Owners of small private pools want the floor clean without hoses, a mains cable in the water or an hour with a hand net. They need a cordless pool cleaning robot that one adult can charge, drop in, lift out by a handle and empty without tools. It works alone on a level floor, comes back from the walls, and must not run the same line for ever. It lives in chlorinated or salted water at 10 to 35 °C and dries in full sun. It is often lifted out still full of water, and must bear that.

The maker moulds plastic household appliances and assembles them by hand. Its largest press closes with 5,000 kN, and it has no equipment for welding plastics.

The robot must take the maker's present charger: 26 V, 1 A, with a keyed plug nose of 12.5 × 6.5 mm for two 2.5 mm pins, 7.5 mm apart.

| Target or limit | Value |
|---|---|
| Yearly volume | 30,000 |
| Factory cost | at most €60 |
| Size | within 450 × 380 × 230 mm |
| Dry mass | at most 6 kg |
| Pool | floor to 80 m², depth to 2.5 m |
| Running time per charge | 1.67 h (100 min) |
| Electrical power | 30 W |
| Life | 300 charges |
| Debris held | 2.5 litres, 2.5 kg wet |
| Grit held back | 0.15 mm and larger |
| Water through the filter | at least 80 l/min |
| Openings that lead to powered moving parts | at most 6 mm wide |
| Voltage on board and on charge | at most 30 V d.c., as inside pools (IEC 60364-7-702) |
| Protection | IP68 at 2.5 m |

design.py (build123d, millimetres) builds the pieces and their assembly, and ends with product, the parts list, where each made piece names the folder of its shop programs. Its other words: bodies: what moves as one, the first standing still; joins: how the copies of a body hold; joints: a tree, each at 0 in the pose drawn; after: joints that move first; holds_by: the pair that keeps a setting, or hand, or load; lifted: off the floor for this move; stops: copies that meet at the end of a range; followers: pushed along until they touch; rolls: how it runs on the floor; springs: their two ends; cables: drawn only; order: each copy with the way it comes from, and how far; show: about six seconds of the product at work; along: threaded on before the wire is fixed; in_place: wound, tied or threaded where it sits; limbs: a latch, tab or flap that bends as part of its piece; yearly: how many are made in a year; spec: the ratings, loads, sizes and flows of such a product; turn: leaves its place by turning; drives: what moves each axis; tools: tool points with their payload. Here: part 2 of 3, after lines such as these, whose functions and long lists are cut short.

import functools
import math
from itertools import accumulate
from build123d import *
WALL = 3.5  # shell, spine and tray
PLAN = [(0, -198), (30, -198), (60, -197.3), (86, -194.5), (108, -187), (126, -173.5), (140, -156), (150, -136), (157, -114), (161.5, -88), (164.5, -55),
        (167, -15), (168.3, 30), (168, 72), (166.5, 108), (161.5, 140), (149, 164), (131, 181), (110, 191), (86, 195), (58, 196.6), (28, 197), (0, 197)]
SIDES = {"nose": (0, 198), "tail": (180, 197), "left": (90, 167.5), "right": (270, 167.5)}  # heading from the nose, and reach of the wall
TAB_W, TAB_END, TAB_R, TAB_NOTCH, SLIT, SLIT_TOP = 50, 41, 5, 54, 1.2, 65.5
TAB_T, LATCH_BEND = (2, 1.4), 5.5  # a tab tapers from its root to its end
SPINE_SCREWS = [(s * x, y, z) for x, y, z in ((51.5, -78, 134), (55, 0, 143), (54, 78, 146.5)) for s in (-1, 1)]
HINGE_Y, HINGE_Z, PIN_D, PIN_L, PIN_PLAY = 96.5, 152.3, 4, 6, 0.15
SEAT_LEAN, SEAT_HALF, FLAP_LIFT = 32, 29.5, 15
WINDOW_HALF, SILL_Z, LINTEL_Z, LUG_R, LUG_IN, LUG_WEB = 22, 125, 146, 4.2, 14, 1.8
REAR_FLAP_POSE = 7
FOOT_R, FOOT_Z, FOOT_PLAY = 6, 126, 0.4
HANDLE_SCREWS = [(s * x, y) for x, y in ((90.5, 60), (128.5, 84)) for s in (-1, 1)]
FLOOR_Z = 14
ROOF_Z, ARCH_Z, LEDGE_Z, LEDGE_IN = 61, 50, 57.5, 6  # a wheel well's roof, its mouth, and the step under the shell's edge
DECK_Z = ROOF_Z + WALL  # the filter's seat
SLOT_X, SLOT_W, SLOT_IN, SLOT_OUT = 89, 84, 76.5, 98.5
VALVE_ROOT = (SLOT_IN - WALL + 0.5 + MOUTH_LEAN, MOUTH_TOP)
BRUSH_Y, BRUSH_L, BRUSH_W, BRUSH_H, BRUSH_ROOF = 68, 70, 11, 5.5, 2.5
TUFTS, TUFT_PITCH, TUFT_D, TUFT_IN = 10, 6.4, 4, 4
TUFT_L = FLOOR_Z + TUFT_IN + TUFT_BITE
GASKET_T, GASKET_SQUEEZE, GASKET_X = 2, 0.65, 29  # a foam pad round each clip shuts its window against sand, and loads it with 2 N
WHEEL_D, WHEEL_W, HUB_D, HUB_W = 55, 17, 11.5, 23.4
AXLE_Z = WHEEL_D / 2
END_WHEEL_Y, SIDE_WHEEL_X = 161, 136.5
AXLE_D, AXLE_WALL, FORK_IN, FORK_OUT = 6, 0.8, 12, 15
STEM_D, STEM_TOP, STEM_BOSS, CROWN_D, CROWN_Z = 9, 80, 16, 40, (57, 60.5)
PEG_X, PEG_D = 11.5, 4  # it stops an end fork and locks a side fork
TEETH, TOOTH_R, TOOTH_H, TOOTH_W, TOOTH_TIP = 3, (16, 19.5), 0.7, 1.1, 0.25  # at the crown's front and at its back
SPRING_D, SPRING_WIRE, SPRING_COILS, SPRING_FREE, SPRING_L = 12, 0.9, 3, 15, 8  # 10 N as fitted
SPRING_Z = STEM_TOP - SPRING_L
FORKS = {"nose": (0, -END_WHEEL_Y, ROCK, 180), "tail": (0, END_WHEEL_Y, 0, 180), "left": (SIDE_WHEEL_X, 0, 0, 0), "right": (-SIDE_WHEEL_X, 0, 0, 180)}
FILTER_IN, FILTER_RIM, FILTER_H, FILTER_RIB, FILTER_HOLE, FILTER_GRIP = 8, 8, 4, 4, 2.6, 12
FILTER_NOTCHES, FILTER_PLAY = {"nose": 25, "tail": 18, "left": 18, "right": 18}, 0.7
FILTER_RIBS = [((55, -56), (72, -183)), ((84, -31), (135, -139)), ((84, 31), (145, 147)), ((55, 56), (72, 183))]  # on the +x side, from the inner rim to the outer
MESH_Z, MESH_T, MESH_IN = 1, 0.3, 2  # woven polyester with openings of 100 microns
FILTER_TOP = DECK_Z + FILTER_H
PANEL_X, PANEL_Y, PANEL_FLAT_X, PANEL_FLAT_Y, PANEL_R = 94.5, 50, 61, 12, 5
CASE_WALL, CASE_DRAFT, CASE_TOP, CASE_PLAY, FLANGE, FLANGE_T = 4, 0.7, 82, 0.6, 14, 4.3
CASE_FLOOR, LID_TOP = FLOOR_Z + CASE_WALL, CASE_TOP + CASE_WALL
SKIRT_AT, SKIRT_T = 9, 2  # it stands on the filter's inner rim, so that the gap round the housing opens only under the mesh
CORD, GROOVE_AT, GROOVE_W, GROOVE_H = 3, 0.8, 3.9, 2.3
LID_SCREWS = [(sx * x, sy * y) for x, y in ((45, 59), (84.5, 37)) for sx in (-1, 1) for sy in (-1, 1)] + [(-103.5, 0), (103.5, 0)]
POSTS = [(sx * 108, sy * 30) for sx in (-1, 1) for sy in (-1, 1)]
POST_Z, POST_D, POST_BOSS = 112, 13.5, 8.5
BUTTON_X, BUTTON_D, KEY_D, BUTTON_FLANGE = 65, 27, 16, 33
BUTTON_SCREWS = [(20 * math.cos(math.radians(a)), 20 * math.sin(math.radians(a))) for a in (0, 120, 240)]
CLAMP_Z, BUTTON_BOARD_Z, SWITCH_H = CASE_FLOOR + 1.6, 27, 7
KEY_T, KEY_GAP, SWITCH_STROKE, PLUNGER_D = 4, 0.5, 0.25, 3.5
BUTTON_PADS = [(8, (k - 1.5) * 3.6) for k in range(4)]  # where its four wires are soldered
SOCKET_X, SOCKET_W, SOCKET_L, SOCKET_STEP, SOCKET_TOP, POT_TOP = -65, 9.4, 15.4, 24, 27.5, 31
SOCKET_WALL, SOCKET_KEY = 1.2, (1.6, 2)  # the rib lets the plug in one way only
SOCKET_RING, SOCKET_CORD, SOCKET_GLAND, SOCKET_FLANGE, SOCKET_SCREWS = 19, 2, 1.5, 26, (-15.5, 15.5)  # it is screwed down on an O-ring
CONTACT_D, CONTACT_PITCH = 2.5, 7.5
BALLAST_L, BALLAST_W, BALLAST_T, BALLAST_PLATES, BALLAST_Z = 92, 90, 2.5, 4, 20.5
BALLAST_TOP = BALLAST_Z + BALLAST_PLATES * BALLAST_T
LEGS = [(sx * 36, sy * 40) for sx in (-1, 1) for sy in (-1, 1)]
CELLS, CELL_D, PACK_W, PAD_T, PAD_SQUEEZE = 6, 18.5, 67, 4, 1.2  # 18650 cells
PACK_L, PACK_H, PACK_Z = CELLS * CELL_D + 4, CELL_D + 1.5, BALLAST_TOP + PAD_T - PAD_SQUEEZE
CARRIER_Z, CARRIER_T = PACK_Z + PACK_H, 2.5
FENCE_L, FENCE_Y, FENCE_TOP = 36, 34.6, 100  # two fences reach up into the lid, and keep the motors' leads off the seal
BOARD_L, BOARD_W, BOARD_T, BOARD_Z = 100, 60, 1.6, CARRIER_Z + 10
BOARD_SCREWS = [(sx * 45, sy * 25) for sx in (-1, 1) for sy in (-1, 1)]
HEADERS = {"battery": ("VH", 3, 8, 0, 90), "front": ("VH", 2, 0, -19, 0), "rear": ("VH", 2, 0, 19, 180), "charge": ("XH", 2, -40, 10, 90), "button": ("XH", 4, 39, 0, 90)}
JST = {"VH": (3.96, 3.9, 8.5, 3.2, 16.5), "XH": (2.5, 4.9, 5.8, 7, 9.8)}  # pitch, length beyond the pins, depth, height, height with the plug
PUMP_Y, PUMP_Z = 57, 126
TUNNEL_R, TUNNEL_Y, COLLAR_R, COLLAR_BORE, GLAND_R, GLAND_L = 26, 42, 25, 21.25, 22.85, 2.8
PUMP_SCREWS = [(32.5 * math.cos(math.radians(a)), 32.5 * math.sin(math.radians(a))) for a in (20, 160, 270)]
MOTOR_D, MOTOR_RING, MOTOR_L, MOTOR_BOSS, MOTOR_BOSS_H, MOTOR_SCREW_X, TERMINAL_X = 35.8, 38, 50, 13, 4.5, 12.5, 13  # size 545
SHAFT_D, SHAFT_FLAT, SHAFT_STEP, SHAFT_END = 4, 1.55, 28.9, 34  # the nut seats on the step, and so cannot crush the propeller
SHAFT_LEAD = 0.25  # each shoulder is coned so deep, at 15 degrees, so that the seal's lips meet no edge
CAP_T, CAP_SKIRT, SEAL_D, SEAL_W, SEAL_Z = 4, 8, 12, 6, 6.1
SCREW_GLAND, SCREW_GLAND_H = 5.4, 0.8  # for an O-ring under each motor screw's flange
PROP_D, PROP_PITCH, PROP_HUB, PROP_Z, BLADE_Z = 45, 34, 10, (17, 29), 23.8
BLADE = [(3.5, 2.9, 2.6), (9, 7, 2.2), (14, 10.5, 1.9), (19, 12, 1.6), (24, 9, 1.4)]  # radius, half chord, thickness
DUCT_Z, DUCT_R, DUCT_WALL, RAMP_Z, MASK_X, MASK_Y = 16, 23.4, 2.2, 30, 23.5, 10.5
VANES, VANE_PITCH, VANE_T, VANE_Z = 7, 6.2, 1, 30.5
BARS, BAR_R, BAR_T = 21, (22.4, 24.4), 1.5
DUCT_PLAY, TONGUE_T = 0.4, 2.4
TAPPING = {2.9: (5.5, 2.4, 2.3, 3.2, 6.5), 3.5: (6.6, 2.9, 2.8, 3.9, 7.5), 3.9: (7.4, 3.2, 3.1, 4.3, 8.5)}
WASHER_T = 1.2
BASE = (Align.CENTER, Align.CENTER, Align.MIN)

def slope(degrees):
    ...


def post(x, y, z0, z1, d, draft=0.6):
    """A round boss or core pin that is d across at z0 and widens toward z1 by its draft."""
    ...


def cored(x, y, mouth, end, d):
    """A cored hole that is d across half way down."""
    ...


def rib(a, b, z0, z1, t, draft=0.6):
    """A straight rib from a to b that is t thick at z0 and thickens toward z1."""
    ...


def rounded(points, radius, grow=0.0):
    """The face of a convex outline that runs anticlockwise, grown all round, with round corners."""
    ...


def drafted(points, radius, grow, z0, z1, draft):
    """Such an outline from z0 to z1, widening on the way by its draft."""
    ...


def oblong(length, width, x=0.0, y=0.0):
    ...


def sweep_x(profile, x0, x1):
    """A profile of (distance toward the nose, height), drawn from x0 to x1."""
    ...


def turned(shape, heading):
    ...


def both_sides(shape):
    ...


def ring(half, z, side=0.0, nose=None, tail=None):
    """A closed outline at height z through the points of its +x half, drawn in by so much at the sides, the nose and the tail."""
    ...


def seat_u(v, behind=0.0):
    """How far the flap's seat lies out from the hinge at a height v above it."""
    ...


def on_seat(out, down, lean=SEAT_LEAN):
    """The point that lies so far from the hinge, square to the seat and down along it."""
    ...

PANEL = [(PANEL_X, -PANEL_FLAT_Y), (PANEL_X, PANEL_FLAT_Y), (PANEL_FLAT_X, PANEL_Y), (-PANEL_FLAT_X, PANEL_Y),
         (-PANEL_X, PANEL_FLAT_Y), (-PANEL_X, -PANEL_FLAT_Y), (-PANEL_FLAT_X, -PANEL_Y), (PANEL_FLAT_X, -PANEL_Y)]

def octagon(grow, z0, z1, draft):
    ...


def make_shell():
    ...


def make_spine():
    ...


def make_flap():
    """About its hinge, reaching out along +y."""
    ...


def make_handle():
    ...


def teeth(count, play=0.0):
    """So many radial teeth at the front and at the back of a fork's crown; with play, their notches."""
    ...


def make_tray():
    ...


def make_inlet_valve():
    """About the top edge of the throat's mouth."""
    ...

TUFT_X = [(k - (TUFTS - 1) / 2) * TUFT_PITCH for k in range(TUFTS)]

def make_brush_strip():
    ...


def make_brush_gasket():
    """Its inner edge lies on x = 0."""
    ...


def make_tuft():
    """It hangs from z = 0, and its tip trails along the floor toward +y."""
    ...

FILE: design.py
def make_fork():
    """About its stem, on the floor."""
    low, top = CROWN_Z
    lean = slope(0.55)
    with BuildPart() as fork:
        with BuildSketch(Plane.YZ):
            with Locations((0, AXLE_Z)):
                Circle(8)
            with Locations((0, top + 1)):
                Rectangle(CROWN_D + 4, 2)
            make_hull()
        extrude(amount=FORK_OUT + 1, both=True)
        add(post(0, 0, top, AXLE_Z - 10, CROWN_D, -1), mode=Mode.INTERSECT)
        with BuildSketch(Plane.XZ):
            Polygon(*[(s * (FORK_OUT + lean * (z - AXLE_Z)), z) for s, z in ((-1, 10), (1, 10), (1, top), (-1, top))], align=None)
            Polygon(*[(s * (FORK_IN - lean * (z - AXLE_Z)), z) for s, z in ((-1, 9), (1, 9), (1, low), (-1, low))], align=None, mode=Mode.SUBTRACT)
        extrude(amount=CROWN_D, both=True, mode=Mode.INTERSECT)
        add([post(0, 0, top, ROOF_Z - 0.03, STEM_D + 7, 0), post(0, 0, top, STEM_TOP, STEM_D, -0.55), post(PEG_X, 0, top, DECK_Z - 0.4, PEG_D, 0)])
        chamfer(fork.faces().sort_by(Axis.Z)[-1].edges(), 0.5)
        add([rib((0, side * (TOOTH_R[0] - 0.5)), (0, side * (TOOTH_R[1] + 0.1)), ROOF_Z - 0.1, top - 0.5, 5.4, 0) for side in (-1, 1)])
        add(teeth(TEETH))
        add(post(0, 0, top, STEM_TOP, TAPPING[3.9][2] - 0.15, 0.55), mode=Mode.SUBTRACT)
        with Locations((0, 0, AXLE_Z)):
            Cylinder(2.15, 2 * FORK_OUT + 2, rotation=(0, 90, 0), mode=Mode.SUBTRACT)  # M4
    return fork.part


def make_fork_spring():
    with BuildPart() as spring:
        Cylinder(SPRING_D / 2, SPRING_L, align=BASE)
        Hole(SPRING_D / 2 - SPRING_WIRE)
    return spring.part


def make_wheel():
    r, half, bore, rim = WHEEL_D / 2, WHEEL_W / 2, AXLE_D / 2 + 0.12, 3
    with BuildPart() as wheel:
        with BuildSketch(Plane.XZ) as section:
            Polygon((bore, 0), (r, 0), (r - 0.2, half), (r - rim, half), (r - rim - 0.2, 1.4), (HUB_D / 2 + 0.2, 1.4), (HUB_D / 2, HUB_W / 2),
                    (bore + 0.5, HUB_W / 2), (bore + 0.11, HUB_W / 2 - 0.4), align=None)
            fillet([v for v in section.vertices() if v.X > r - 1 and v.Y > 1 or abs(v.Y - 1.4) < 0.01], 1.2)
        revolve()
        add([turned(rib((HUB_D / 2 - 1, 0), (r - rim + 1, 0), half - 1.5, 1, 1.7), 60 * k) for k in range(6)])
        mirror(about=Plane.XY)
    return wheel.part


def make_axle():
    with BuildPart() as axle:
        Cylinder(AXLE_D / 2, 2 * FORK_IN)
        Hole(AXLE_D / 2 - AXLE_WALL)
    return axle.part


def filter_outline(inset, round_hole):
    """The filter seen from above, drawn in by so much from its outer edge and round its hole."""
    with BuildSketch() as outline:
        add(Face(ring(PLAN, 0, FILTER_IN + inset)))
        add(rounded(PANEL, PANEL_R, FILTER_HOLE + round_hole), mode=Mode.SUBTRACT)
        for name, (x, y, *_) in FORKS.items():
            half, out = FILTER_NOTCHES[name], (0, math.copysign(40, y)) if not x else (math.copysign(40, x), 0)
            add(rounded(oblong(2 * half + 2 * abs(out[0]), 2 * half + 2 * abs(out[1]), x + out[0], y + out[1]), half - 8, inset), mode=Mode.SUBTRACT)
    return outline.sketch


def make_filter_mesh():
    with BuildPart() as mesh:
        extrude(filter_outline(MESH_IN, FILTER_RIM / 2), amount=MESH_T, dir=(0, 0, 1))
    return mesh.part


def make_filter_frame():
    with BuildPart() as frame:
        extrude(filter_outline(0, 0), amount=FILTER_H, dir=(0, 0, 1))
        extrude(filter_outline(FILTER_RIM, FILTER_RIM), amount=FILTER_H, dir=(0, 0, 1), mode=Mode.SUBTRACT)
        add([rib((s * ax, ay), (s * bx, by), FILTER_H, MESH_Z + MESH_T, FILTER_RIB, 0) for (ax, ay), (bx, by) in FILTER_RIBS for s in (-1, 1)])
        add([rib((s * 99, 0), (s * 115, 0), FILTER_H, MESH_Z + MESH_T, FILTER_RIB, 0) for s in (-1, 1)])
        for name, end in (("nose", -1), ("tail", 1)):  # a rib along the middle, with a grip to lift the filter by
            add(rib((0, end * 56), (0, end * (END_WHEEL_Y - FILTER_NOTCHES[name] - FILTER_RIM / 2)), FILTER_H, MESH_Z + MESH_T, FILTER_RIB, 0))
            add(rib((0, end * 88), (0, end * 112), FILTER_H + FILTER_GRIP, FILTER_H - 1, 2))
        add(octagon(FILTER_HOLE - 0.3, MESH_Z + MESH_T - 0.2, FILTER_H + 1, 45), mode=Mode.SUBTRACT)  # a funnel for the drive housing
        add(make_filter_mesh().moved(Location((0, 0, MESH_Z))), mode=Mode.SUBTRACT)
    return frame.part


# ======== The sealed drive unit

def make_drive_housing():
    _, _, pilot, _, boss = TAPPING[3.5]
    socket = oblong(SOCKET_W, SOCKET_L, SOCKET_X)
    with BuildPart() as skirt:
        add(octagon(SKIRT_AT + SKIRT_T / 2, FILTER_TOP, CASE_TOP - 1, 0.6))
        add(octagon(SKIRT_AT - SKIRT_T / 2, FILTER_TOP - 1, CASE_TOP, -0.6), mode=Mode.SUBTRACT)
    with BuildPart() as housing:
        add(octagon(0, FLOOR_Z, CASE_TOP, CASE_DRAFT))
        chamfer(housing.faces().sort_by(Axis.Z)[0].edges(), 1)
        add([octagon(FLANGE, CASE_TOP, CASE_TOP - FLANGE_T, -1), skirt.part])
        add([post(x, y, FILTER_TOP, CASE_TOP - 1, boss) for x, y in LID_SCREWS])
        add(octagon(-CASE_WALL, CASE_FLOOR, CASE_TOP + 1, CASE_DRAFT), mode=Mode.SUBTRACT)
        with BuildSketch(Plane.XY.offset(CASE_TOP)):
            add(rounded(PANEL, PANEL_R, GROOVE_AT + GROOVE_W / 2))
            add(rounded(PANEL, PANEL_R, GROOVE_AT - GROOVE_W / 2), mode=Mode.SUBTRACT)
        extrude(amount=-GROOVE_H, mode=Mode.SUBTRACT)
        add([rib((x, -PANEL_Y + 2), (x, PANEL_Y - 2), BALLAST_Z, CASE_FLOOR - 1, 2) for x in (-42, -21, 0, 21, 42)])
        add([post(x, y, BALLAST_TOP - 0.3, CASE_FLOOR - 1, boss - 0.3) for x, y in LEGS])
        add([post(BUTTON_X + x, y, BUTTON_BOARD_Z - 2, CASE_FLOOR - 1, TAPPING[2.9][4]) for x, y in BUTTON_SCREWS])
        add([post(SOCKET_X, 0, SOCKET_STEP, CASE_FLOOR - 1, SOCKET_FLANGE), *[post(SOCKET_X, y, SOCKET_STEP, CASE_FLOOR - 1, TAPPING[2.9][4]) for y in SOCKET_SCREWS]])
        add([drafted(socket, 1, 0.1, FLOOR_Z - 1, CASE_FLOOR + 1, 0.6), post(SOCKET_X, 0, CASE_FLOOR, SOCKET_STEP, SOCKET_RING - 1),
             post(SOCKET_X, 0, SOCKET_STEP - SOCKET_GLAND, SOCKET_STEP, SOCKET_RING + 2 * SOCKET_CORD, 0),
             post(BUTTON_X, 0, FLOOR_Z, CASE_FLOOR, BUTTON_D + 0.4, 1)], mode=Mode.SUBTRACT)
        add([*[cored(x, y, CASE_TOP, CASE_TOP - 11, pilot) for x, y in LID_SCREWS], *[cored(x, y, BALLAST_TOP, CASE_FLOOR, pilot) for x, y in LEGS],
             *[cored(BUTTON_X + x, y, BUTTON_BOARD_Z, CASE_FLOOR, TAPPING[2.9][2]) for x, y in BUTTON_SCREWS],
             *[cored(SOCKET_X, y, SOCKET_STEP, CASE_FLOOR - 1, TAPPING[2.9][2]) for y in SOCKET_SCREWS]], mode=Mode.SUBTRACT)
    return housing.part


def make_main_seal():
    with BuildPart() as seal:
        path = rounded(PANEL, PANEL_R, GROOVE_AT).outer_wire()
        with BuildSketch(Plane(path @ 0, z_dir=path % 0)):
            Circle(CORD / 2)
        sweep(path=path)
    return seal.part


def pump_place(end):
    return Plane((0, end * PUMP_Y, PUMP_Z), x_dir=(-end, 0, 0), z_dir=(0, end, 0)).location


def tunnel(radius, half, low):
    """The lid's arch over the motors."""
    foot = radius + (PUMP_Z - low) * slope(1)
    with BuildPart() as arch:
        with BuildSketch(Plane.XZ):
            with Locations((0, PUMP_Z)):
                Circle(radius)
            Polygon((-foot, low), (foot, low), (radius, PUMP_Z), (-radius, PUMP_Z), align=None)
        extrude(amount=half, both=True)
    return arch.part


def collar_bore():
    return post(0, 0, TUNNEL_Y - PUMP_Y - 6, 0, 2 * COLLAR_BORE, 0.55)


def make_housing_lid():
    root, ear = TUNNEL_Y - PUMP_Y, PUMP_SCREWS[0]
    with BuildPart() as inside:
        add(tunnel(TUNNEL_R - CASE_WALL, TUNNEL_Y, CASE_TOP - 1))
        add(drafted(oblong(80, 2 * (TUNNEL_Y - 3)), 1, 0, CASE_TOP - 2, 160, -0.6), mode=Mode.INTERSECT)
    with BuildPart() as collar:
        add([post(0, 0, 0, root - 1, 2 * COLLAR_R, 1), *[post(x, y, 0, root - 1, TAPPING[2.9][4] + 0.5) for x, y in PUMP_SCREWS]])
        add([rib((x * 0.74, y * 0.74), (x, y), 0, root - 1, 2.2) for x, y in PUMP_SCREWS])
    with BuildPart() as bores:
        add([collar_bore(), post(0, 0, -GLAND_L, 1, 2 * GLAND_R, 0), post(0, 0, -0.5, 0.5, 2 * GLAND_R, 30)])
        add([cored(x, y, 0, root, TAPPING[2.9][2]) for x, y in PUMP_SCREWS])
    with BuildPart() as lid:
        with BuildSketch(Plane.XY.offset(CASE_TOP)):
            add(rounded(PANEL, PANEL_R, FLANGE))
            for x, y in POSTS:
                with Locations((x * 0.94, y * 0.8)):
                    SlotCenterToCenter(math.hypot(x * 0.12, y * 0.4), POST_D + 4.5, rotation=math.degrees(math.atan2(y * 0.4, x * 0.12)))
        extrude(amount=CASE_WALL, taper=1)
        add(octagon(0.5 - CASE_WALL, CASE_TOP + 1, CASE_TOP - 3, -4))  # the spigot
        add(octagon(-2 - CASE_WALL, CASE_TOP, CASE_TOP - 4, 2), mode=Mode.SUBTRACT)
        add(tunnel(TUNNEL_R, TUNNEL_Y, LID_TOP - 1))
        for end in (-1, 1):  # the end walls reach out to the pumps' screws
            wall = [(end * -TUNNEL_Y, LID_TOP - 1), (end * (3.6 - TUNNEL_Y), LID_TOP - 1), (end * (2.9 - TUNNEL_Y), PUMP_Z + ear[1] + 4.5), (end * -TUNNEL_Y, PUMP_Z + ear[1] + 4.5)]
            add(sweep_x(wall, -40, 40) & drafted(oblong(2 * ear[0] + 10.5, 120), 1, 0, LID_TOP - 2, 160, -1))
        add([collar.part.moved(pump_place(end)) for end in (-1, 1)])
        add([post(x, y, POST_Z + 2, LID_TOP - 1, POST_D) for x, y in POSTS])
        add([rib((s * (TUNNEL_R - 1), y), (s * reach, y), LID_TOP + 7, LID_TOP - 1, 2) for s in (-1, 1) for y, reach in ((-27, 103), (0, 95), (27, 103))])
        add([inside.part, *[post(x, y, POST_Z - 3, CASE_TOP - 1, POST_D - 5) for x, y in POSTS]], mode=Mode.SUBTRACT)
        add([bores.part.moved(pump_place(end)) for end in (-1, 1)], mode=Mode.SUBTRACT)
        add([post(x, y, POST_Z, POST_Z + 3, POST_BOSS + 0.3, 10) for x, y in POSTS], mode=Mode.SUBTRACT)
        add([*[post(x, y, POST_Z - 4, POST_Z + 1, TAPPING[3.9][3], 0) for x, y in POSTS], *[post(x, y, CASE_TOP, LID_TOP, TAPPING[3.5][3], 0) for x, y in LID_SCREWS]], mode=Mode.SUBTRACT)
    return lid.part


def make_motor():
    with BuildPart() as motor:
        add([post(0, 0, 0, -MOTOR_L, MOTOR_D, 0), post(0, 0, -10, -36, MOTOR_RING, 0), post(0, 0, 0, MOTOR_BOSS_H, MOTOR_BOSS, 0), post(0, 0, -MOTOR_L, -MOTOR_L - 3, 10, 0)])
        with Locations(*[(s * TERMINAL_X, 0, -MOTOR_L - 2.5) for s in (-1, 1)]):
            Box(0.6, 3.8, 5)
        add([post(0, 0, MOTOR_BOSS_H, 2 - MOTOR_L, SHAFT_D + 0.04, 0), *[post(s * MOTOR_SCREW_X, 0, 0, -5, 3, 0) for s in (-1, 1)]], mode=Mode.SUBTRACT)
    return motor.part

def make_motor_shaft():
    r, cone = SHAFT_D / 2, SHAFT_LEAD / slope(15)
    with BuildPart() as shaft:
        with BuildSketch(Plane.XZ):  # the end is M3
            Polygon((0, 2.1 - MOTOR_L), (r, 2.1 - MOTOR_L), (r, SHAFT_STEP - cone), (r - SHAFT_LEAD, SHAFT_STEP), (1.5, SHAFT_STEP), (1.5, SHAFT_END - 0.4), (1.1, SHAFT_END),
                    (0, SHAFT_END), align=None)
        revolve()
        with BuildSketch(Plane.XZ):  # the flat; its edges are broken
            Polygon((SHAFT_FLAT, SHAFT_END), (SHAFT_FLAT, PROP_Z[0]), (r - SHAFT_LEAD, PROP_Z[0]), (r + SHAFT_LEAD, PROP_Z[0] - 2 * cone), (r + SHAFT_LEAD, SHAFT_END), align=None)
        extrude(amount=r, both=True, mode=Mode.SUBTRACT)
    return shaft.part


def make_motor_cap():
    skirt = COLLAR_BORE - 0.05
    with BuildPart() as cap:
        with BuildSketch():
            Circle(COLLAR_R + 0.3)
            for x, y in PUMP_SCREWS:
                SlotCenterPoint((x * 0.8, y * 0.8), (x, y), 8.5)
        extrude(amount=CAP_T, taper=1)
        add([post(0, 0, 0, -CAP_SKIRT, 2 * skirt + 0.2, -1), post(0, 0, SEAL_Z + SEAL_W + 0.4, CAP_T - 1, SEAL_D + 5, 1)])
        chamfer(cap.faces().sort_by(Axis.Z)[0].edges(), 0.6)
        add([turned(rib((BAR_R[0], 0), (BAR_R[1], 0), DUCT_Z - DUCT_PLAY, CAP_T - 1, BAR_T), 360 * k / BARS) for k in range(BARS)])
        add([post(s * MOTOR_SCREW_X, 0, CAP_T - SCREW_GLAND_H, CAP_T, SCREW_GLAND, 0) for s in (-1, 1)], mode=Mode.SUBTRACT)
        add([post(0, 0, 0, -CAP_SKIRT - 1, MOTOR_RING - 0.4, 1), post(0, 0, 0, MOTOR_BOSS_H + 0.1, MOTOR_BOSS + 0.1, 0), post(0, 0, 0, SEAL_Z, SHAFT_D + 1.5, 0),
             post(0, 0, SEAL_Z, SEAL_Z + SEAL_W + 1, SEAL_D, 0), post(0, 0, SEAL_Z + SEAL_W - 0.1, SEAL_Z + SEAL_W + 1, SEAL_D, 20)], mode=Mode.SUBTRACT)
        add([*[post(s * MOTOR_SCREW_X, 0, 0, CAP_T, 3.2, 0) for s in (-1, 1)], *[post(x, y, 0, CAP_T, TAPPING[2.9][3], 0) for x, y in PUMP_SCREWS]], mode=Mode.SUBTRACT)
    return cap.part


def make_shaft_seal():
    a, b = SHAFT_D / 2, SEAL_D / 2
    with BuildPart() as seal:
        with BuildSketch(Plane.XZ):
            Polygon((a, 0), (b + 0.12, 0), (b + 0.12, SEAL_W), (b - 1.2, SEAL_W), (b - 1.2, 1.6), (a + 1.5, 1.6), (a + 1.5, SEAL_W - 0.8), (a + 0.5, SEAL_W - 0.8),
                    (a - 0.15, SEAL_W - 1.8), (a + 0.6, 2), (a - 0.15, 0.6), align=None)
        revolve()
    return seal.part


def blade(wider=0.0, floor=None):
    """One blade along +x, or what lies under its middle surface down to a floor. It is left-handed: turning about +z it throws the water toward +z."""
    sections = []
    for r, half, t in BLADE:
        rise = PROP_PITCH * math.atan2(half, r) / math.tau
        up, down = (t / 2, -t / 2) if floor is None else (0, None)
        ends = [(s * (half + wider), BLADE_Z - s * rise * (half + wider) / half) for s in (-1, 1)]
        sections.append(Wire.make_polygon([(r, y, z + up) for y, z in ends] + [(r, y, z + down if floor is None else floor) for y, z in ends[::-1]]))
    return Solid.make_loft(sections)


def make_propeller():
    with BuildPart() as bore:  # it fits the shaft and its flat where the two core pins meet
        add([post(0, 0, BLADE_Z, z, SHAFT_D + 0.04, 0.55) for z in PROP_Z])
        with BuildSketch(Plane.XZ):
            Polygon((SHAFT_FLAT + 0.02, BLADE_Z), (SHAFT_FLAT + 0.12, BLADE_Z - 10), (4, BLADE_Z - 10), (4, BLADE_Z + 10), (SHAFT_FLAT + 0.12, BLADE_Z + 10), align=None)
        extrude(amount=SHAFT_D, both=True, mode=Mode.SUBTRACT)
    with BuildPart() as propeller:
        add([turned(blade(), 120 * k) for k in range(3)])
        add(post(0, 0, 0, 40, PROP_D, 0), mode=Mode.INTERSECT)
        add([post(0, 0, PROP_Z[0], BLADE_Z, PROP_HUB - 0.3, 0.75), post(0, 0, PROP_Z[1], BLADE_Z, PROP_HUB - 0.14, 0.75)])
        add(bore.part, mode=Mode.SUBTRACT)
    return propeller.part


def duct_exit(y, behind=0.0):
    """Where along its axis the duct meets the spine's wall, at a height y above the axis."""
    return HINGE_Y - PUMP_Y + seat_u(y + PUMP_Z - HINGE_Z, WALL + DUCT_PLAY + behind)


TONGUE_Y = HINGE_Z - PUMP_Z - PIN_D / 2 - DUCT_PLAY  # two tongues on the duct shut the flap's pins in


def nozzle(wall, short=0.0):
    """The duct's passage, or a body that is a wall larger: it closes up to the window's sill, and ends so far short of the spine."""
    sill = SILL_Z - PUMP_Z
    ramp = Vector(0, sill + DUCT_R, duct_exit(sill) - RAMP_Z).normalized()
    with BuildPart() as body:
        add(post(0, 0, DUCT_Z, 60, 2 * (DUCT_R + wall), -0.55))
        split(bisect_by=Plane((0, -DUCT_R, RAMP_Z), z_dir=(0, ramp.Z, -ramp.Y)).offset(-wall))
        split(bisect_by=exit_plane(short), keep=Keep.BOTTOM)
    return body.part


def exit_plane(short=0.0):
    return Plane((0, 0, duct_exit(0, short)), z_dir=(0, slope(SEAT_LEAN), 1))


def make_duct():
    front = HINGE_Y - PUMP_Y + 1
    with BuildPart() as back:  # behind the mask the wall is drafted toward the inlet
        add(post(0, 0, DUCT_Z, 60, 2 * (DUCT_R + DUCT_WALL) + 0.2, 0.55))
        split(bisect_by=Plane((0, MASK_Y, 0), z_dir=(0, 1, 0)))
        split(bisect_by=exit_plane(), keep=Keep.BOTTOM)
    with BuildPart() as tongue:
        low = TONGUE_Y - TONGUE_T
        with BuildSketch(Plane.YZ):
            Polygon((TONGUE_Y + 0.07, duct_exit(TONGUE_Y, 1)), (TONGUE_Y, front), (low + 0.07, front - 1.3), (low, duct_exit(low, 1)), align=None)
        extrude(amount=WINDOW_HALF)
        add(drafted(oblong(WINDOW_HALF - LUG_IN - 2 * DUCT_PLAY, 80, (WINDOW_HALF + LUG_IN) / 2), 1, 0, RAMP_Z, front, -0.6), mode=Mode.INTERSECT)
    with BuildPart() as vanes:
        add([rib((0, -30), (0, 30), VANE_Z, 60, VANE_T).moved(Location(((k - (VANES - 1) / 2) * VANE_PITCH, 0, 0))) for k in range(VANES)])
        add(post(0, 0, SHAFT_END + 1, VANE_Z - 1, 8, 1), mode=Mode.SUBTRACT)  # room for the propeller's nut
        add(nozzle(DUCT_WALL / 2), mode=Mode.INTERSECT)
    with BuildPart() as duct:
        add([nozzle(DUCT_WALL), back.part])
        with BuildSketch(Plane.YZ):  # the mask behind the window's corners
            Polygon((MASK_Y, duct_exit(MASK_Y)), (MASK_Y, duct_exit(MASK_Y, 2)), (TONGUE_Y + 0.8, duct_exit(TONGUE_Y + 0.8, 2)), (TONGUE_Y + 0.8, duct_exit(TONGUE_Y + 0.8)), align=None)
        extrude(amount=MASK_X, both=True)
        add([nozzle(0, -1), post(0, 0, DUCT_Z + 2, DUCT_Z - 1, 2 * DUCT_R - 0.1, 28)], mode=Mode.SUBTRACT)
        add([vanes.part, *both_sides(tongue.part)])
        add([post(x, y, DUCT_Z, CAP_T, 7.5, -0.6) for x, y in PUMP_SCREWS])
        add([rib((x * 0.765, y * 0.765), (x * 0.905, y * 0.905), DUCT_Z + up, DUCT_Z, 2.6) for x, y in PUMP_SCREWS for up in (7, -6)])
        add([post(x, y, DUCT_Z, CAP_T, TAPPING[2.9][3], 0.55) for x, y in PUMP_SCREWS], mode=Mode.SUBTRACT)
    return duct.part


def make_button():
    """A key of 60 Shore A silicone: 2.5 m of water bulges it less than its gap, a thumb clicks it with 14 N, and the lamps shine through it."""
    key, rim, seat, tip = KEY_D / 2, BUTTON_D / 2, CASE_WALL, BUTTON_BOARD_Z - SWITCH_H - FLOOR_Z - KEY_GAP
    with BuildPart() as button:
        with BuildSketch(Plane.XZ):
            Polygon((0, 0), (key, 0), (key, 1), (key + 1.5, 1), (key + 1.5, 0), (rim, 0), (rim + 0.15, seat), (BUTTON_FLANGE / 2, seat), (BUTTON_FLANGE / 2, seat + 2),
                    (key + 1.5, seat + 2), (key + 1.3, KEY_T), (2.5, KEY_T), (2, tip), (0, tip), align=None)
        revolve()
    return button.part


BUTTON_PLATE = [(x * 1.45, y * 1.45) for x, y in BUTTON_SCREWS]


def make_button_clamp():
    top = BUTTON_BOARD_Z - CLAMP_Z
    with BuildPart() as clamp:
        with BuildSketch(Plane.XY.offset(top)):
            add(rounded(BUTTON_PLATE, 4.5))
            Circle(15.5)
        extrude(amount=-2)
        add(post(0, 0, 0, top - 1, 29.6, 1))
        add([post(0, 0, -1, top + 1, 23.6, 1), *[post(x, y, 0, top, TAPPING[2.9][3], 0) for x, y in BUTTON_SCREWS]], mode=Mode.SUBTRACT)
    return clamp.part


def make_button_board():
    with BuildPart() as board:
        extrude(rounded(BUTTON_PLATE, 4.5), amount=BOARD_T, dir=(0, 0, 1))
        with Locations(*BUTTON_SCREWS):
            Hole(1.6)
    return board.part


def make_switch_body():
    with BuildPart() as body:
        Box(6, 6, 3.5, align=BASE)
        with Locations(*[(sx * 3.7, sy * 2.25, 0) for sx in (-1, 1) for sy in (-1, 1)]):
            Box(1.6, 0.7, 0.3, align=BASE)
        add(post(0, 0, 2.7 - SWITCH_STROKE, 3.5, PLUNGER_D + 0.1, 0), mode=Mode.SUBTRACT)
    return body.part


def make_switch_button():
    with BuildPart() as button:
        add(post(0, 0, 2.7, SWITCH_H, PLUNGER_D, 0))
    return button.part


def make_charging_socket():
    outline, (key_in, key_w) = oblong(SOCKET_W, SOCKET_L), SOCKET_KEY
    step, top, cup = (z - FLOOR_Z for z in (SOCKET_STEP, SOCKET_TOP, POT_TOP))
    with BuildPart() as socket:
        with BuildSketch(Plane.XY.offset(step)):
            Circle(SOCKET_FLANGE / 2)
            SlotCenterToCenter(SOCKET_SCREWS[1] - SOCKET_SCREWS[0], 9, rotation=90)
        extrude(amount=top - step, taper=1)
        add([drafted(outline, 1, 0, 0, step, 0.6), drafted(outline, 1, 0.4, top, cup, -1)])
        add([drafted(outline, 2, -SOCKET_WALL, -1, step, -0.6), drafted(outline, 2, -SOCKET_WALL, top, cup + 1, 0.6)], mode=Mode.SUBTRACT)
        add(rib((0.5 - SOCKET_W / 2, 0), (SOCKET_WALL + key_in - SOCKET_W / 2, 0), 0, step, key_w))
        add([*[post(0, s * CONTACT_PITCH / 2, step, top, CONTACT_D - 0.02, 0) for s in (-1, 1)], *[post(0, y, step, top, TAPPING[2.9][3], 0.55) for y in SOCKET_SCREWS]], mode=Mode.SUBTRACT)
    return socket.part


CONTACT = [(0, -11), (0.85, -11), (CONTACT_D / 2, -10.5), (CONTACT_D / 2, 0), (2, 0), (2, 1.2), (CONTACT_D / 2, 1.2), (CONTACT_D / 2, 6), (0, 6)]


def make_charging_pin():
    with BuildPart() as pin:
        with BuildSketch(Plane.XZ):
            Polygon(*CONTACT, align=None)
        revolve()
    return pin.part


def make_potting():
    with BuildPart() as potting:
        add(drafted(oblong(SOCKET_W, SOCKET_L), 2, -SOCKET_WALL, 0, POT_TOP - SOCKET_TOP - 0.5, 0.6))
        add([make_charging_pin().moved(Location((0, s * CONTACT_PITCH / 2, 0))) for s in (-1, 1)], mode=Mode.SUBTRACT)
    return potting.part


BALLAST_R, BALLAST_SLOT = 3, 7.8


def make_ballast_plate():
    with BuildPart() as plate:
        with BuildSketch():
            RectangleRounded(BALLAST_L, BALLAST_W, BALLAST_R)
            with Locations(*[(x, y + math.copysign(5, y)) for x, y in LEGS]):
                SlotCenterToCenter(10, BALLAST_SLOT, rotation=90, mode=Mode.SUBTRACT)
        extrude(amount=BALLAST_T)
    return plate.part


PAD_L, PAD_W, PAD_R = 88, 60, 4


def make_battery_pad():
    with BuildPart() as pad:
        with BuildSketch():
            RectangleRounded(PAD_L, PAD_W, PAD_R)
        extrude(amount=PAD_T)
    return pad.part


def make_battery():
    """Six cells side by side in a sleeve, with the protection board at the -x end."""
    with BuildPart() as pack:
        with BuildSketch(Plane.XZ):
            with Locations(*[((k - (CELLS - 1) / 2) * CELL_D + 1.25, PACK_H / 2) for k in range(CELLS)]):
                Circle(PACK_H / 2)
            with Locations((-PACK_L / 2, PACK_H / 2)):
                Rectangle(PACK_L - PACK_H / 2, PACK_H - 5, align=(Align.MIN, Align.CENTER))
        extrude(amount=PACK_W / 2, both=True)
    return pack.part


def make_board_carrier():
    """It holds the battery down, and its legs clamp the ballast; z = 0 is its underside."""
    foot, top = BALLAST_TOP - CARRIER_Z, BOARD_Z - CARRIER_Z
    with BuildPart() as carrier:
        with BuildSketch():
            RectangleRounded(PACK_L + 6, PACK_W + 6, 6)
            with Locations(*LEGS):
                Circle(6.3)
            with GridLocations(34, 0, 2, 1):
                RectangleRounded(24, 40, 4, mode=Mode.SUBTRACT)
        extrude(amount=CARRIER_T)
        add([post(x, y, foot, 1, 11.2) for x, y in LEGS])
        add([rib((s * (PACK_L / 2 + 1.3), y - 4.5), (s * (PACK_L / 2 + 1.3), y + 4.5), -12, 1, 1.8) for s in (-1, 1) for y in (-27.5, 27.5)])  # outside the pack's leads
        add([rib((-FENCE_L / 2, s * FENCE_Y), (FENCE_L / 2, s * FENCE_Y), FENCE_TOP - CARRIER_Z, 1, 1.6) for s in (-1, 1)])
        add([post(x, y, top, 1, TAPPING[2.9][4] - 0.5) for x, y in BOARD_SCREWS] + [post(x, 0, top, 1, 3) for x in (-46, 0, 47)])
        add([post(x, y, foot + CARRIER_T, CARRIER_T, 7.2) for x, y in LEGS], mode=Mode.SUBTRACT)
        add([*[post(x, y, foot, 0, TAPPING[3.5][3], 0) for x, y in LEGS], *[cored(x, y, top, 1.4, TAPPING[2.9][2]) for x, y in BOARD_SCREWS]], mode=Mode.SUBTRACT)
    return carrier.part


def make_main_board():
    with BuildPart() as board:
        with BuildSketch():
            RectangleRounded(BOARD_L, BOARD_W, 3)
            with Locations(*BOARD_SCREWS):
                Circle(1.6, mode=Mode.SUBTRACT)
            for series, ways, x, y, heading in HEADERS.values():
                with Locations(Location((x, y), heading)), GridLocations(JST[series][0], 0, ways, 1):
                    Circle({"VH": 0.85, "XH": 0.5}[series], mode=Mode.SUBTRACT)
        extrude(amount=BOARD_T)
    return board.part


def make_header(series, ways):
    """A JST top-entry header, about the middle of its row of pins."""
    pitch, more, depth, high, _ = JST[series]
    length = pitch * (ways - 1) + more
    with BuildPart() as header:
        Box(length, depth, high, align=BASE)
        if series == "VH":  # the locking ramp, which keys the plug
            with Locations((0, depth / 2 - 0.6, 0)):
                Box(length - 2, 1.2, 9.4, align=BASE)
        else:
            with Locations((0, 0, 2)):
                Box(length - 1.6, depth - 1.6, high, align=BASE, mode=Mode.SUBTRACT)
        with Locations((0, 0, -3.4)), GridLocations(pitch, 0, ways, 1):
            Box(pitch / 4, pitch / 4, 14.3 if series == "VH" else 9.9, align=BASE)
    return header.part


def make_plug(series, ways):
    pitch, more, depth, high, mated = JST[series]
    length, low = (pitch * (ways - 1) + more, high) if series == "VH" else (pitch * (ways - 1) + more - 1.7, 2)
    with BuildPart() as plug:
        with Locations((0, 0, low)):
            Box(length, depth - (2.5 if series == "VH" else 1.7), mated - low, align=BASE)
            with GridLocations(pitch, 0, ways, 1):
                Box(pitch / 4 - 0.04, pitch / 4 - 0.04, 8 if series == "VH" else 5, align=BASE, mode=Mode.SUBTRACT)  # the contacts grip the pins
    return plug.part


# ======== Standard parts

def make_screw(d, length, head, high, tip):
    with BuildPart() as screw:
        with BuildSketch(Plane.XZ):
            Polygon((0, -length), (d / 2 - tip[0], -length), (d / 2, tip[1] - length), (d / 2, 0), (head / 2, 0), (head / 2, high * 0.5), (head * 0.32, high), (0, high), align=None)
        revolve()
        for turn in (0, 90):
            with Locations((0, 0, high)):
                Box(head * 0.5, d * 0.2, high * 1.2, rotation=(0, 0, turn), mode=Mode.SUBTRACT)
    return screw.part


def make_tapping_screw(d, length):
    return make_screw(d, length, *TAPPING[d][:2], (0.4 * d, 0.8 * d))


def make_axle_bolt(length):
    """ISO 7045, M4."""
    return make_screw(4, length, 8, 3.1, (0.48, 0.48))


def make_flanged_screw():
    """ISO 7380-2, M3 x 8."""
    with BuildPart() as screw:
        with BuildSketch(Plane.XZ):
            Polygon((0, -8), (1.15, -8), (1.5, -7.65), (1.5, 0), (3.45, 0), (3.45, 0.7), (2.6, 0.7), (2.1, 1.3), (1.3, 1.65), (0, 1.65), align=None)
        revolve()
        with BuildSketch(Plane.XY.offset(1.65)):
            RegularPolygon(1, 6, major_radius=False)
        extrude(amount=-1.1, mode=Mode.SUBTRACT)
    return screw.part


def make_lock_nut(d):
    """ISO 10511."""
    flats, hexagon, high = {3: (5.5, 2.4, 4), 4: (7, 3.2, 5)}[d]
    with BuildPart() as nut:
        with BuildSketch():
            RegularPolygon(flats / 2, 6, major_radius=False)
        extrude(amount=hexagon)
        Cylinder(flats * 0.47, high, align=BASE)
        fillet(nut.edges().sort_by(Axis.Z)[-1], 0.6)
        Hole(d / 2)
    return nut.part


def make_washer(bore, outside, t):
    with BuildPart() as washer:
        Cylinder(outside / 2, t, align=BASE)
        Hole(bore / 2)
    return washer.part


def make_o_ring(bore, cord):
    with BuildPart() as o_ring:
        Torus((bore + cord) / 2, cord / 2)
    return o_ring.part


# ======== Where the pieces sit

ENDS = {"front": -1, "rear": 1}
UPSIDE_DOWN = Rotation(180, 0, 0)
PUMPS = [pump_place(end) for end in ENDS.values()]
HALVES = [Rotation(0, 0, 180), Location()]  # the front slot is the rear one turned half round
STEMS = [Location((x, y, lift), heading) for x, y, lift, heading in FORKS.values()]
HUBS = [stem * Location((0, 0, AXLE_Z)) for stem in STEMS]
# Along each axle bolt, toward its head
BOLTS = [Location(hub.position, (0, side * 90, 0)) for hub, side in zip(HUBS, (-1, -1, 1, -1))]
FLAPS = [Location((0, -HINGE_Y, HINGE_Z), 180), Location((0, HINGE_Y, HINGE_Z), (REAR_FLAP_POSE, 0, 0))]
SOCKETS = {name: Location((x, y, BOARD_Z + BOARD_T), heading) for name, (_, _, x, y, heading) in HEADERS.items()}
SWITCH = Location((BUTTON_X, 0, BUTTON_BOARD_Z)) * UPSIDE_DOWN

if __name__ == "__main__":
    flap, fork, spring, wheel, axle, valve = make_flap(), make_fork(), make_fork_spring(), make_wheel(), make_axle(), make_inlet_valve()
    brush, gasket, tuft = make_brush_strip(), make_brush_gasket(), make_tuft()
    motor, shaft, cap, seal, propeller, duct = make_motor(), make_motor_shaft(), make_motor_cap(), make_shaft_seal(), make_propeller(), make_duct()
    pin, plate, o_ring = make_charging_pin(), make_ballast_plate(), make_o_ring(42, 2)
    small, long, medium, large = (make_tapping_screw(*size) for size in ((2.9, 9.5), (2.9, 25), (3.5, 13), (3.9, 13)))
    m3, m3_nut, m4_nut, end_bolt, side_bolt = make_flanged_screw(), make_lock_nut(3), make_lock_nut(4), make_axle_bolt(40), make_axle_bolt(35)
    washer, screw_ring = make_washer(4.3, 16, WASHER_T), make_o_ring(3, 1)
    assembly = Compound(children=[
        Location() * make_shell(),  # Shell-1
        Location() * make_spine(),  # Spine-1
        *[place * flap for place in FLAPS],  # Flap
        Location() * make_handle(),  # Handle-1
        *[Location((x, y, z - WALL)) * UPSIDE_DOWN * medium for x, y, z in SPINE_SCREWS],  # Spine screw
        *[Location((x, y, FOOT_Z - WALL)) * UPSIDE_DOWN * large for x, y in HANDLE_SCREWS],  # Handle screw
        Location() * make_tray(),  # Tray-1
        *[half * Location((SLOT_X, *VALVE_ROOT)) * valve for half in HALVES],  # Inlet valve
        *[half * Location((SLOT_X, BRUSH_Y, FLOOR_Z)) * brush for half in HALVES],  # Brush strip
        *[half * Location((SLOT_X, BRUSH_Y, FLOOR_Z + BRUSH_H)) * end * Location((GASKET_X, 0, 0)) * gasket for half in HALVES for end in HALVES],  # Brush gasket
        *[Location((end * (SLOT_X + x), end * BRUSH_Y, FLOOR_Z + TUFT_IN)) * tuft for end in ENDS.values() for x in TUFT_X],  # Tuft
        *[stem * fork for stem in STEMS],  # Fork
        *[stem * Location((0, 0, SPRING_Z)) * spring for stem in STEMS[:2]],  # Fork spring
        *[stem * Location((0, 0, STEM_TOP)) * washer for stem in STEMS],  # Fork washer
        *[stem * Location((0, 0, STEM_TOP + WASHER_T)) * large for stem in STEMS],  # Fork screw
        *[place * wheel for place in BOLTS],  # Wheel
        *[place * axle for place in BOLTS],  # Axle
        *[place * Location((0, 0, FORK_OUT)) * end_bolt for place in BOLTS[:2]],  # End axle bolt
        *[place * Location((0, 0, FORK_OUT)) * side_bolt for place in BOLTS[2:]],  # Side axle bolt
        *[place * Location((0, 0, -FORK_OUT)) * UPSIDE_DOWN * m4_nut for place in BOLTS],  # Axle nut
        Location((0, 0, DECK_Z)) * make_filter_frame(),  # Filter frame-1
        Location((0, 0, DECK_Z + MESH_Z)) * make_filter_mesh(),  # Filter mesh-1
        Location() * make_drive_housing(),  # Drive housing-1
        Location((0, 0, CASE_TOP - GROOVE_H + CORD / 2)) * make_main_seal(),  # Main seal-1
        Location() * make_housing_lid(),  # Housing lid-1
        *[Location((x, y, LID_TOP)) * medium for x, y in LID_SCREWS],  # Lid screw
        *[Location((x, y, POST_Z - 3)) * UPSIDE_DOWN * large for x, y in POSTS],  # Drive screw
        *[pump * motor for pump in PUMPS],  # Motor
        *[pump * shaft for pump in PUMPS],  # Motor shaft
        *[pump * cap for pump in PUMPS],  # Motor cap
        *[pump * Location((0, 0, SEAL_Z)) * seal for pump in PUMPS],  # Shaft seal
        *[pump * Location((0, 0, -GLAND_L / 2)) * o_ring for pump in PUMPS],  # Cap O-ring
        *[pump * Location((s * MOTOR_SCREW_X, 0, CAP_T - SCREW_GLAND_H / 2)) * screw_ring for pump in PUMPS for s in (-1, 1)],  # Screw O-ring
        *[pump * Location((s * MOTOR_SCREW_X, 0, CAP_T)) * m3 for pump in PUMPS for s in (-1, 1)],  # Motor screw
        *[pump * propeller for pump in PUMPS],  # Propeller
        *[pump * Location((0, 0, PROP_Z[1])) * m3_nut for pump in PUMPS],  # Propeller nut
        *[pump * duct for pump in PUMPS],  # Duct
        *[pump * Location((x, y, DUCT_Z)) * long for pump in PUMPS for x, y in PUMP_SCREWS],  # Duct screw
        Location((BUTTON_X, 0, FLOOR_Z)) * make_button(),  # Button-1
        Location((BUTTON_X, 0, CLAMP_Z)) * make_button_clamp(),  # Button clamp-1
        Location((BUTTON_X, 0, BUTTON_BOARD_Z)) * make_button_board(),  # Button board-1
        SWITCH * make_switch_body(),  # Switch-1
        SWITCH * make_switch_button(),  # Switch plunger-1
        *[Location((BUTTON_X + x, y, BUTTON_BOARD_Z + BOARD_T)) * small for x, y in BUTTON_SCREWS],  # Button screw
        Location((SOCKET_X, 0, FLOOR_Z)) * make_charging_socket(),  # Charging socket-1
        *[Location((SOCKET_X, s * CONTACT_PITCH / 2, SOCKET_TOP)) * pin for s in (-1, 1)],  # Charging pin
        Location((SOCKET_X, 0, SOCKET_TOP)) * make_potting(),  # Potting-1
        Location((SOCKET_X, 0, SOCKET_STEP - SOCKET_GLAND / 2)) * make_o_ring(SOCKET_RING, SOCKET_CORD),  # Socket O-ring-1
        *[Location((SOCKET_X, y, SOCKET_TOP)) * small for y in SOCKET_SCREWS],  # Socket screw
        *[Location((0, 0, BALLAST_Z + k * BALLAST_T)) * plate for k in range(BALLAST_PLATES)],  # Ballast plate
        Location((0, 0, BALLAST_TOP)) * make_battery_pad(),  # Battery pad-1
        Location((0, 0, PACK_Z)) * make_battery(),  # Battery-1
        Location((0, 0, CARRIER_Z)) * make_board_carrier(),  # Board carrier-1
        *[Location((x, y, BALLAST_TOP + CARRIER_T)) * medium for x, y in LEGS],  # Carrier screw
        Location((0, 0, BOARD_Z)) * make_main_board(),  # Main board-1
        *[Location((x, y, BOARD_Z + BOARD_T)) * small for x, y in BOARD_SCREWS],  # Board screw
        SOCKETS["battery"] * make_header("VH", 3),  # Battery header-1
        SOCKETS["battery"] * make_plug("VH", 3),  # Battery plug-1
        *[SOCKETS[end] * make_header("VH", 2) for end in ENDS],  # Motor header
        *[SOCKETS[end] * make_plug("VH", 2) for end in ENDS],  # Motor plug
        SOCKETS["charge"] * make_header("XH", 2),  # Charge header-1
        SOCKETS["charge"] * make_plug("XH", 2),  # Charge plug-1
        SOCKETS["button"] * make_header("XH", 4),  # Button header-1
        SOCKETS["button"] * make_plug("XH", 4),  # Button plug-1
    ])


# ======== The product

UP, DOWN = [0, 0, 1], [0, 0, -1]
WHITE, GREY, DARK, LIGHT, TURQUOISE = "#e0e0e0 plastic", "#8d8d8d plastic", "#6a6a6a plastic", "#c4c4c4 plastic", "#4fd1c8 plastic"
STAINLESS = {"material": "stainless steel 316", "finish": "stainless steel"}
MOTOR = "brushed DC motor 545, 24 V 30 W 4000 rpm anticlockwise, flux ring, ball bearings, 4 mm stainless shaft with flat and M3 end"
TACT = "tactile switch 6 x 6 x 7, surface mount, 2.5 N"


def made(folder, material, finish):
    return {"folder": folder, "material": material, "finish": finish}


def jst(name, grams):
    return {"bought": name, "material": "PA6", "finish": "#f2eee0 plastic", "grams": grams}


def copies(name, first, last):
    return [f"{name}-{k}" for k in range(first, last + 1)]


def put(names, way, travel):
    return {"put": [names] if isinstance(names, str) else names, "from": way, "travel": travel}


def latch(name):
    (heading, reach), half, root = SIDES[name], TAB_W / 2 + 0.5, SLIT_TOP - 0.5
    a, b, at, axis = (list(Vector(p).rotate(Axis.Z, heading)) for p in ((-half, -reach - 4, TAB_END - 1), (half, 5 - reach, root), (0, 1.4 - reach, root), (-1, 0, 0)))
    return {"name": f"{name} latch", "of": "Shell-1", "box": [list(map(min, a, b)), list(map(max, a, b))], "at": at, "axis": axis, "range": [0, LATCH_BEND]}


def leaf(name, k):
    end, half = ENDS[name], SLOT_W / 2 + 3
    return {"name": f"{name} valve", "of": f"Inlet valve-{k}", "box": [[-half, -12, -25], [half, 0, -1.5]],
            "at": [end * SLOT_X, end * (VALVE_ROOT[0] - 1), VALVE_ROOT[1] - 1.5], "axis": [-end, 0, 0], "range": [0, 50]}


def key():
    r = BUTTON_D / 2
    return {"name": "key", "of": "Button-1", "box": [[-3, -3, KEY_T + 0.1], [3, 3, KEY_T + 3]], "at": [BUTTON_X - r, 0, FLOOR_Z + KEY_T], "axis": [0, -1, 0],
            "range": [0, round(math.degrees((KEY_GAP + SWITCH_STROKE) / (r + PLUNGER_D / 2)), 1)]}


def pin_place(name, k):
    """Where the wire of a pin leaves its plug."""
    series, ways = HEADERS[name][:2]
    return list((SOCKETS[name] * Location(((k - (ways - 1) / 2) * JST[series][0], 0, JST[series][4]))).position)


def wire(d, colour, *stations):
    return {"d": d, "finish": f"{colour} plastic", "through": [["frame", list(point), list(way)] for point, way in stations]}


# A motor's lead lies in a coil under it, so that the lid lifts 90 mm and the plug can be reached: points and headings
LEAD_LOOP = [(4, 25, 90, 0, 1), (11, 32, 92, 1, 0), (18, 25, 94, 0, -1), (18, 15, 95, 0, -1), (11, 8, 96, -1, 0), (4, 15, 98, 0, 1), (4, 23, 99, 0, 1), (10, 29, 100, 1, 0),
             (16, 23, 101, 0, -1), (13, 12, 101, 0, -1)]


def wires():
    runs, high = [], CASE_TOP - 3
    for k, colour in enumerate(("red", "white", "black")):  # plus, thermistor, minus
        x, y, z = pin_place("battery", k)
        runs.append(wire(1.6, colour, ((-PACK_L / 2, y - 16, PACK_Z + PACK_H / 2), (-1, 0, 0)), ((-PACK_L / 2 - 9, y - 16, PACK_Z + 22), UP), ((-PACK_L / 2 - 9, y - 16, high - 11), UP),
                         ((-PACK_L / 2 + 2, y - 16, high), (1, 0, 0)), ((-24, y - 6, high), (1, 0.3, 0)), ((x - 9, y, z + 10), (1, 0, 0)), ((x, y, z), DOWN)))
    for name, end in ENDS.items():
        for k, colour in enumerate(("red", "black")):
            x, y, z = pin_place(name, k)
            side = math.copysign(1, x)
            loop = [((side * u, end * v, w), (side * du, end * dv, 0)) for u, v, w, du, dv in LEAD_LOOP]
            tag = (side * TERMINAL_X, end * (PUMP_Y - MOTOR_L - 3))
            runs.append(wire(1.6, colour, ((x, y, z), UP), *loop, ((*tag, PUMP_Z - 17), UP), ((*tag, PUMP_Z - 1.9), UP)))
    for k, colour in enumerate(("red", "black")):
        x, y, z = pin_place("charge", k)
        start = (SOCKET_X, (k - 0.5) * CONTACT_PITCH, SOCKET_TOP + CONTACT[-1][1])
        runs.append(wire(1.3, colour, (start, UP), ((SOCKET_X - 1, y, high - 9), UP), ((SOCKET_X + 9, y, high + 1), (1, 0, 0)), ((x - 6, y, high + 1), (1, 0, 0)), ((x, y, z), DOWN)))
    for k, colour in enumerate(("green", "white", "black", "red")):  # green lamp, key, ground, red lamp
        (x, y, z), (px, py) = pin_place("button", k), BUTTON_PADS[k]
        runs.append(wire(1.1, colour, ((x, y, z), UP), ((x + 6, y, high + 1), (1, 0, 0)), ((BUTTON_X - 8, y, high + 1), (1, 0, 0)), ((BUTTON_X + px, y, high - 10), DOWN),
                         ((BUTTON_X + px, py, BUTTON_BOARD_Z + BOARD_T), DOWN)))
    return runs


def pump_steps(name, k):
    out, back = [0, ENDS[name], 0], [0, -ENDS[name], 0]
    return {"group": f"{name} pump", "steps": [
        {"put": [f"Motor cap-{k}"]}, put(f"Shaft seal-{k}", out, 15), put(f"Cap O-ring-{k}", back, 15), put([f"Motor-{k}", f"Motor shaft-{k}"], back, 50),
        put(copies("Screw O-ring", 2 * k - 1, 2 * k), out, 35), put(copies("Motor screw", 2 * k - 1, 2 * k), out, 45), put(f"Propeller-{k}", out, 30), put(f"Propeller nut-{k}", out, 12)]}


def castor_steps(name, k):
    head = -1 if name != "left" else 1
    bolt = f"End axle bolt-{k}" if k < 3 else f"Side axle bolt-{k - 2}"
    return {"group": f"{name} castor", "steps": [
        {"group": f"{name} hub", "steps": [{"put": [f"Wheel-{k}"]}, put(f"Axle-{k}", [1, 0, 0], 30)]},
        {"put": [f"Fork-{k}"]}, put(f"@{name} hub", DOWN, 45), put(bolt, [head, 0, 0], 50), put(f"Axle nut-{k}", [-head, 0, 0], 15)]}


def flap_step(k, end):
    out, down = on_seat(0, 9)
    return {"put": [f"Flap-{k}"], "path": [[0, end * out, down], [0, end * 40, 0], [0, 0, 50]]}


SHUT = SEAT_LEAN - 90

product = {
    "name": "Cordless jet-driven pool floor cleaner",
    "yearly": 30000,
    "pieces": {
        "Shell": made("shell", "ASA", WHITE),
        "Spine": made("spine", "PC-ABS", GREY),
        "Flap": made("flap", "PC", TURQUOISE),
        "Handle": made("handle", "PC-ABS", GREY),
        "Tray": made("tray", "PC-ABS", DARK),
        "Inlet valve": made("inlet_valve", "silicone", "#b8b8b8 rubber"),
        "Brush strip": made("brush_strip", "PP", TURQUOISE),
        "Brush gasket": made("brush_gasket", "foam", "black foam"),
        "Fork": made("fork", "acetal (POM)", LIGHT),
        "Fork spring": made("fork_spring", "stainless steel 304", "stainless steel"),
        "Wheel": made("wheel", "acetal (POM)", "#4a4a4a plastic"),
        "Axle": made("axle", "stainless steel 316", "stainless steel"),
        "Filter frame": made("filter_frame", "PP", DARK),

        "Filter mesh": made("filter_mesh", "fabric", "white fabric"),
        "Drive housing": made("drive_housing", "PBT-GF30", LIGHT),
        "Main seal": made("main_seal", "rubber EPDM", "black rubber"),
        "Housing lid": made("housing_lid", "PBT-GF30", LIGHT),
        "Motor cap": made("motor_cap", "PBT-GF30", LIGHT),
        "Propeller": made("propeller", "PA6-GF30", "black plastic"),
        "Duct": made("duct", "ASA", GREY),
        "Button": made("button", "silicone", "#d6d6d6 rubber"),
        "Button clamp": made("button_clamp", "PC-ABS", LIGHT),
        "Button board": made("button_board", "FR4", "green plastic"),
        "Charging socket": made("charging_socket", "PC-ABS", "#3a3a3a plastic"),
        "Charging pin": made("charging_pin", "brass C260", "gold"),
        "Ballast plate": made("ballast_plate", "steel DC01", "zinc steel"),
        "Battery pad": made("battery_pad", "foam", "black foam"),
        "Board carrier": made("board_carrier", "ABS V0", "black plastic"),
        "Main board": made("main_board", "FR4", "green plastic"),
        "Motor": {"bought": MOTOR, "material": "steel DC01", "finish": "zinc steel", "grams": 192,
                  "threads": [{"male": False, "d": 3, "pitch": 0.5, "from": [s * MOTOR_SCREW_X, 0, 0], "to": [s * MOTOR_SCREW_X, 0, -5]} for s in (-1, 1)]},
        "Motor shaft": {"bought": MOTOR, **STAINLESS, "grams": 8,
                        "threads": [{"male": True, "d": 3, "pitch": 0.5, "from": [0, 0, SHAFT_STEP], "to": [0, 0, SHAFT_END]}]},
        "Shaft seal": {"bought": "rotary shaft seal 4 x 12 x 6, double lip, FKM, stainless spring", "material": "rubber FKM", "finish": "black rubber", "grams": 1.2},
        "Cap O-ring": {"bought": "ORING 42x2", "material": "rubber EPDM"},
        "Screw O-ring": {"bought": "ORING 3x1", "material": "rubber EPDM"},
        "Socket O-ring": {"bought": f"ORING {SOCKET_RING}x{SOCKET_CORD}", "material": "rubber EPDM"},
        "Battery": {"bought": "lithium-ion pack, six 18650 cells in series, 21.6 V 3 Ah, with protection and balancing board and thermistor", "finish": "#2a62b8 plastic", "grams": 315},
        "Switch": {"bought": TACT, "finish": "black plastic", "grams": 0.3},
        "Switch plunger": {"bought": TACT, "finish": "black plastic", "grams": 0.1},
        "Battery header": jst("JST B3P-VH header, 3 ways, 10 A", 1.2),
        "Battery plug": jst("JST VHR-3N plug with crimp contacts, 10 A", 1.4),
        "Motor header": jst("JST B2P-VH header, 2 ways, 10 A", 0.8),
        "Motor plug": jst("JST VHR-2N plug with crimp contacts, 10 A", 1),
        "Charge header": jst("JST B2B-XH-A header, 2 ways, 3 A", 0.3),
        "Charge plug": jst("JST XHP-2 plug with crimp contacts, 3 A", 0.3),
        "Button header": jst("JST B4B-XH-A header, 4 ways, 3 A", 0.5),
        "Button plug": jst("JST XHP-4 plug with crimp contacts, 3 A", 0.5),
        "Potting": {"bought": "two-part epoxy potting resin", "finish": "black plastic", "grams": 0.4},
        "Tuft": {"bought": f"tuft of nylon bristles, 0.1 mm filament, {TUFT_D} x {TUFT_L}", "material": "PA6", "finish": TURQUOISE, "grams": 0.2},
        "Fork washer": {"bought": "penny washer M4, 4.3 x 16 x 1.2, A4", **STAINLESS, "grams": 1.8},
        "Motor screw": {"bought": "flanged button head screw ISO 7380-2, M3 x 8, A4, with a patch of threadlocker", **STAINLESS, "grams": 0.7,  # its flange seats on the cap, round the O-ring
                        "threads": [{"male": True, "d": 3, "pitch": 0.5, "from": [0, 0, 0], "to": [0, 0, -8]}]},
        "Propeller nut": {"bought": "ISO10511 M3", **STAINLESS},
        "End axle bolt": {"bought": "ISO7045 M4x40", **STAINLESS},
        "Side axle bolt": {"bought": "ISO7045 M4x35", **STAINLESS},
        "Axle nut": {"bought": "ISO10511 M4", **STAINLESS},
        "Duct screw": {"bought": "TAPPING 2.9x25", **STAINLESS},
        **{name: {"bought": "TAPPING 2.9x9.5", **STAINLESS} for name in ("Button screw", "Board screw", "Socket screw")},
        **{name: {"bought": "TAPPING 3.5x13", **STAINLESS} for name in ("Spine screw", "Lid screw", "Carrier screw")},
        **{name: {"bought": "TAPPING 3.9x13", **STAINLESS} for name in ("Handle screw", "Drive screw", "Fork screw")},
    },
    "bodies": {
        "frame": ["Tray-1", "Shell-1"],
        **{f"{name} rotor": [f"Motor shaft-{k}", f"Propeller-{k}", f"Propeller nut-{k}"] for k, name in enumerate(ENDS, 1)},
        **{f"{name} flap": [f"Flap-{k}"] for k, name in enumerate(ENDS, 1)},
        **{f"{name} fork": [f"{piece}-{k}" for piece in ("Fork", "Fork washer", "Fork screw", "Axle", "End axle bolt", "Axle nut")] for k, name in enumerate(("nose", "tail"), 1)},
        **{f"{name} wheel": [f"Wheel-{k}"] for k, name in enumerate(FORKS, 1)},
        "plunger": ["Switch plunger-1"],
    },
    "joins": [
        ["Shell-1", "Tray-1", "snap"], ["Filter frame-1", "Filter mesh-1", "overmould"],
        *[join for k in (1, 2) for join in (
            [f"Inlet valve-{k}", "Tray-1", "snap"], [f"Brush strip-{k}", "Tray-1", "snap"], [f"Shaft seal-{k}", f"Motor cap-{k}", "press"], [f"Charging pin-{k}", "Charging socket-1", "press"],
            [f"Charging pin-{k}", "Potting-1", "glue"],
            *[[name, f"Brush strip-{k}", "press"] for name in copies("Tuft", (k - 1) * TUFTS + 1, k * TUFTS)])],  # each tuft is anchored by a wire staple
        ["Battery pad-1", f"Ballast plate-{BALLAST_PLATES}", "glue"], ["Potting-1", "Charging socket-1", "glue"], ["Switch-1", "Button board-1", "solder"],
        *[join for name, k in (("Battery", 1), ("Motor", 1), ("Motor", 2), ("Charge", 1), ("Button", 1))
          for join in ([f"{name} header-{k}", "Main board-1", "solder"], [f"{name} plug-{k}", f"{name} header-{k}", "press"])],  # the plugs also latch
    ],
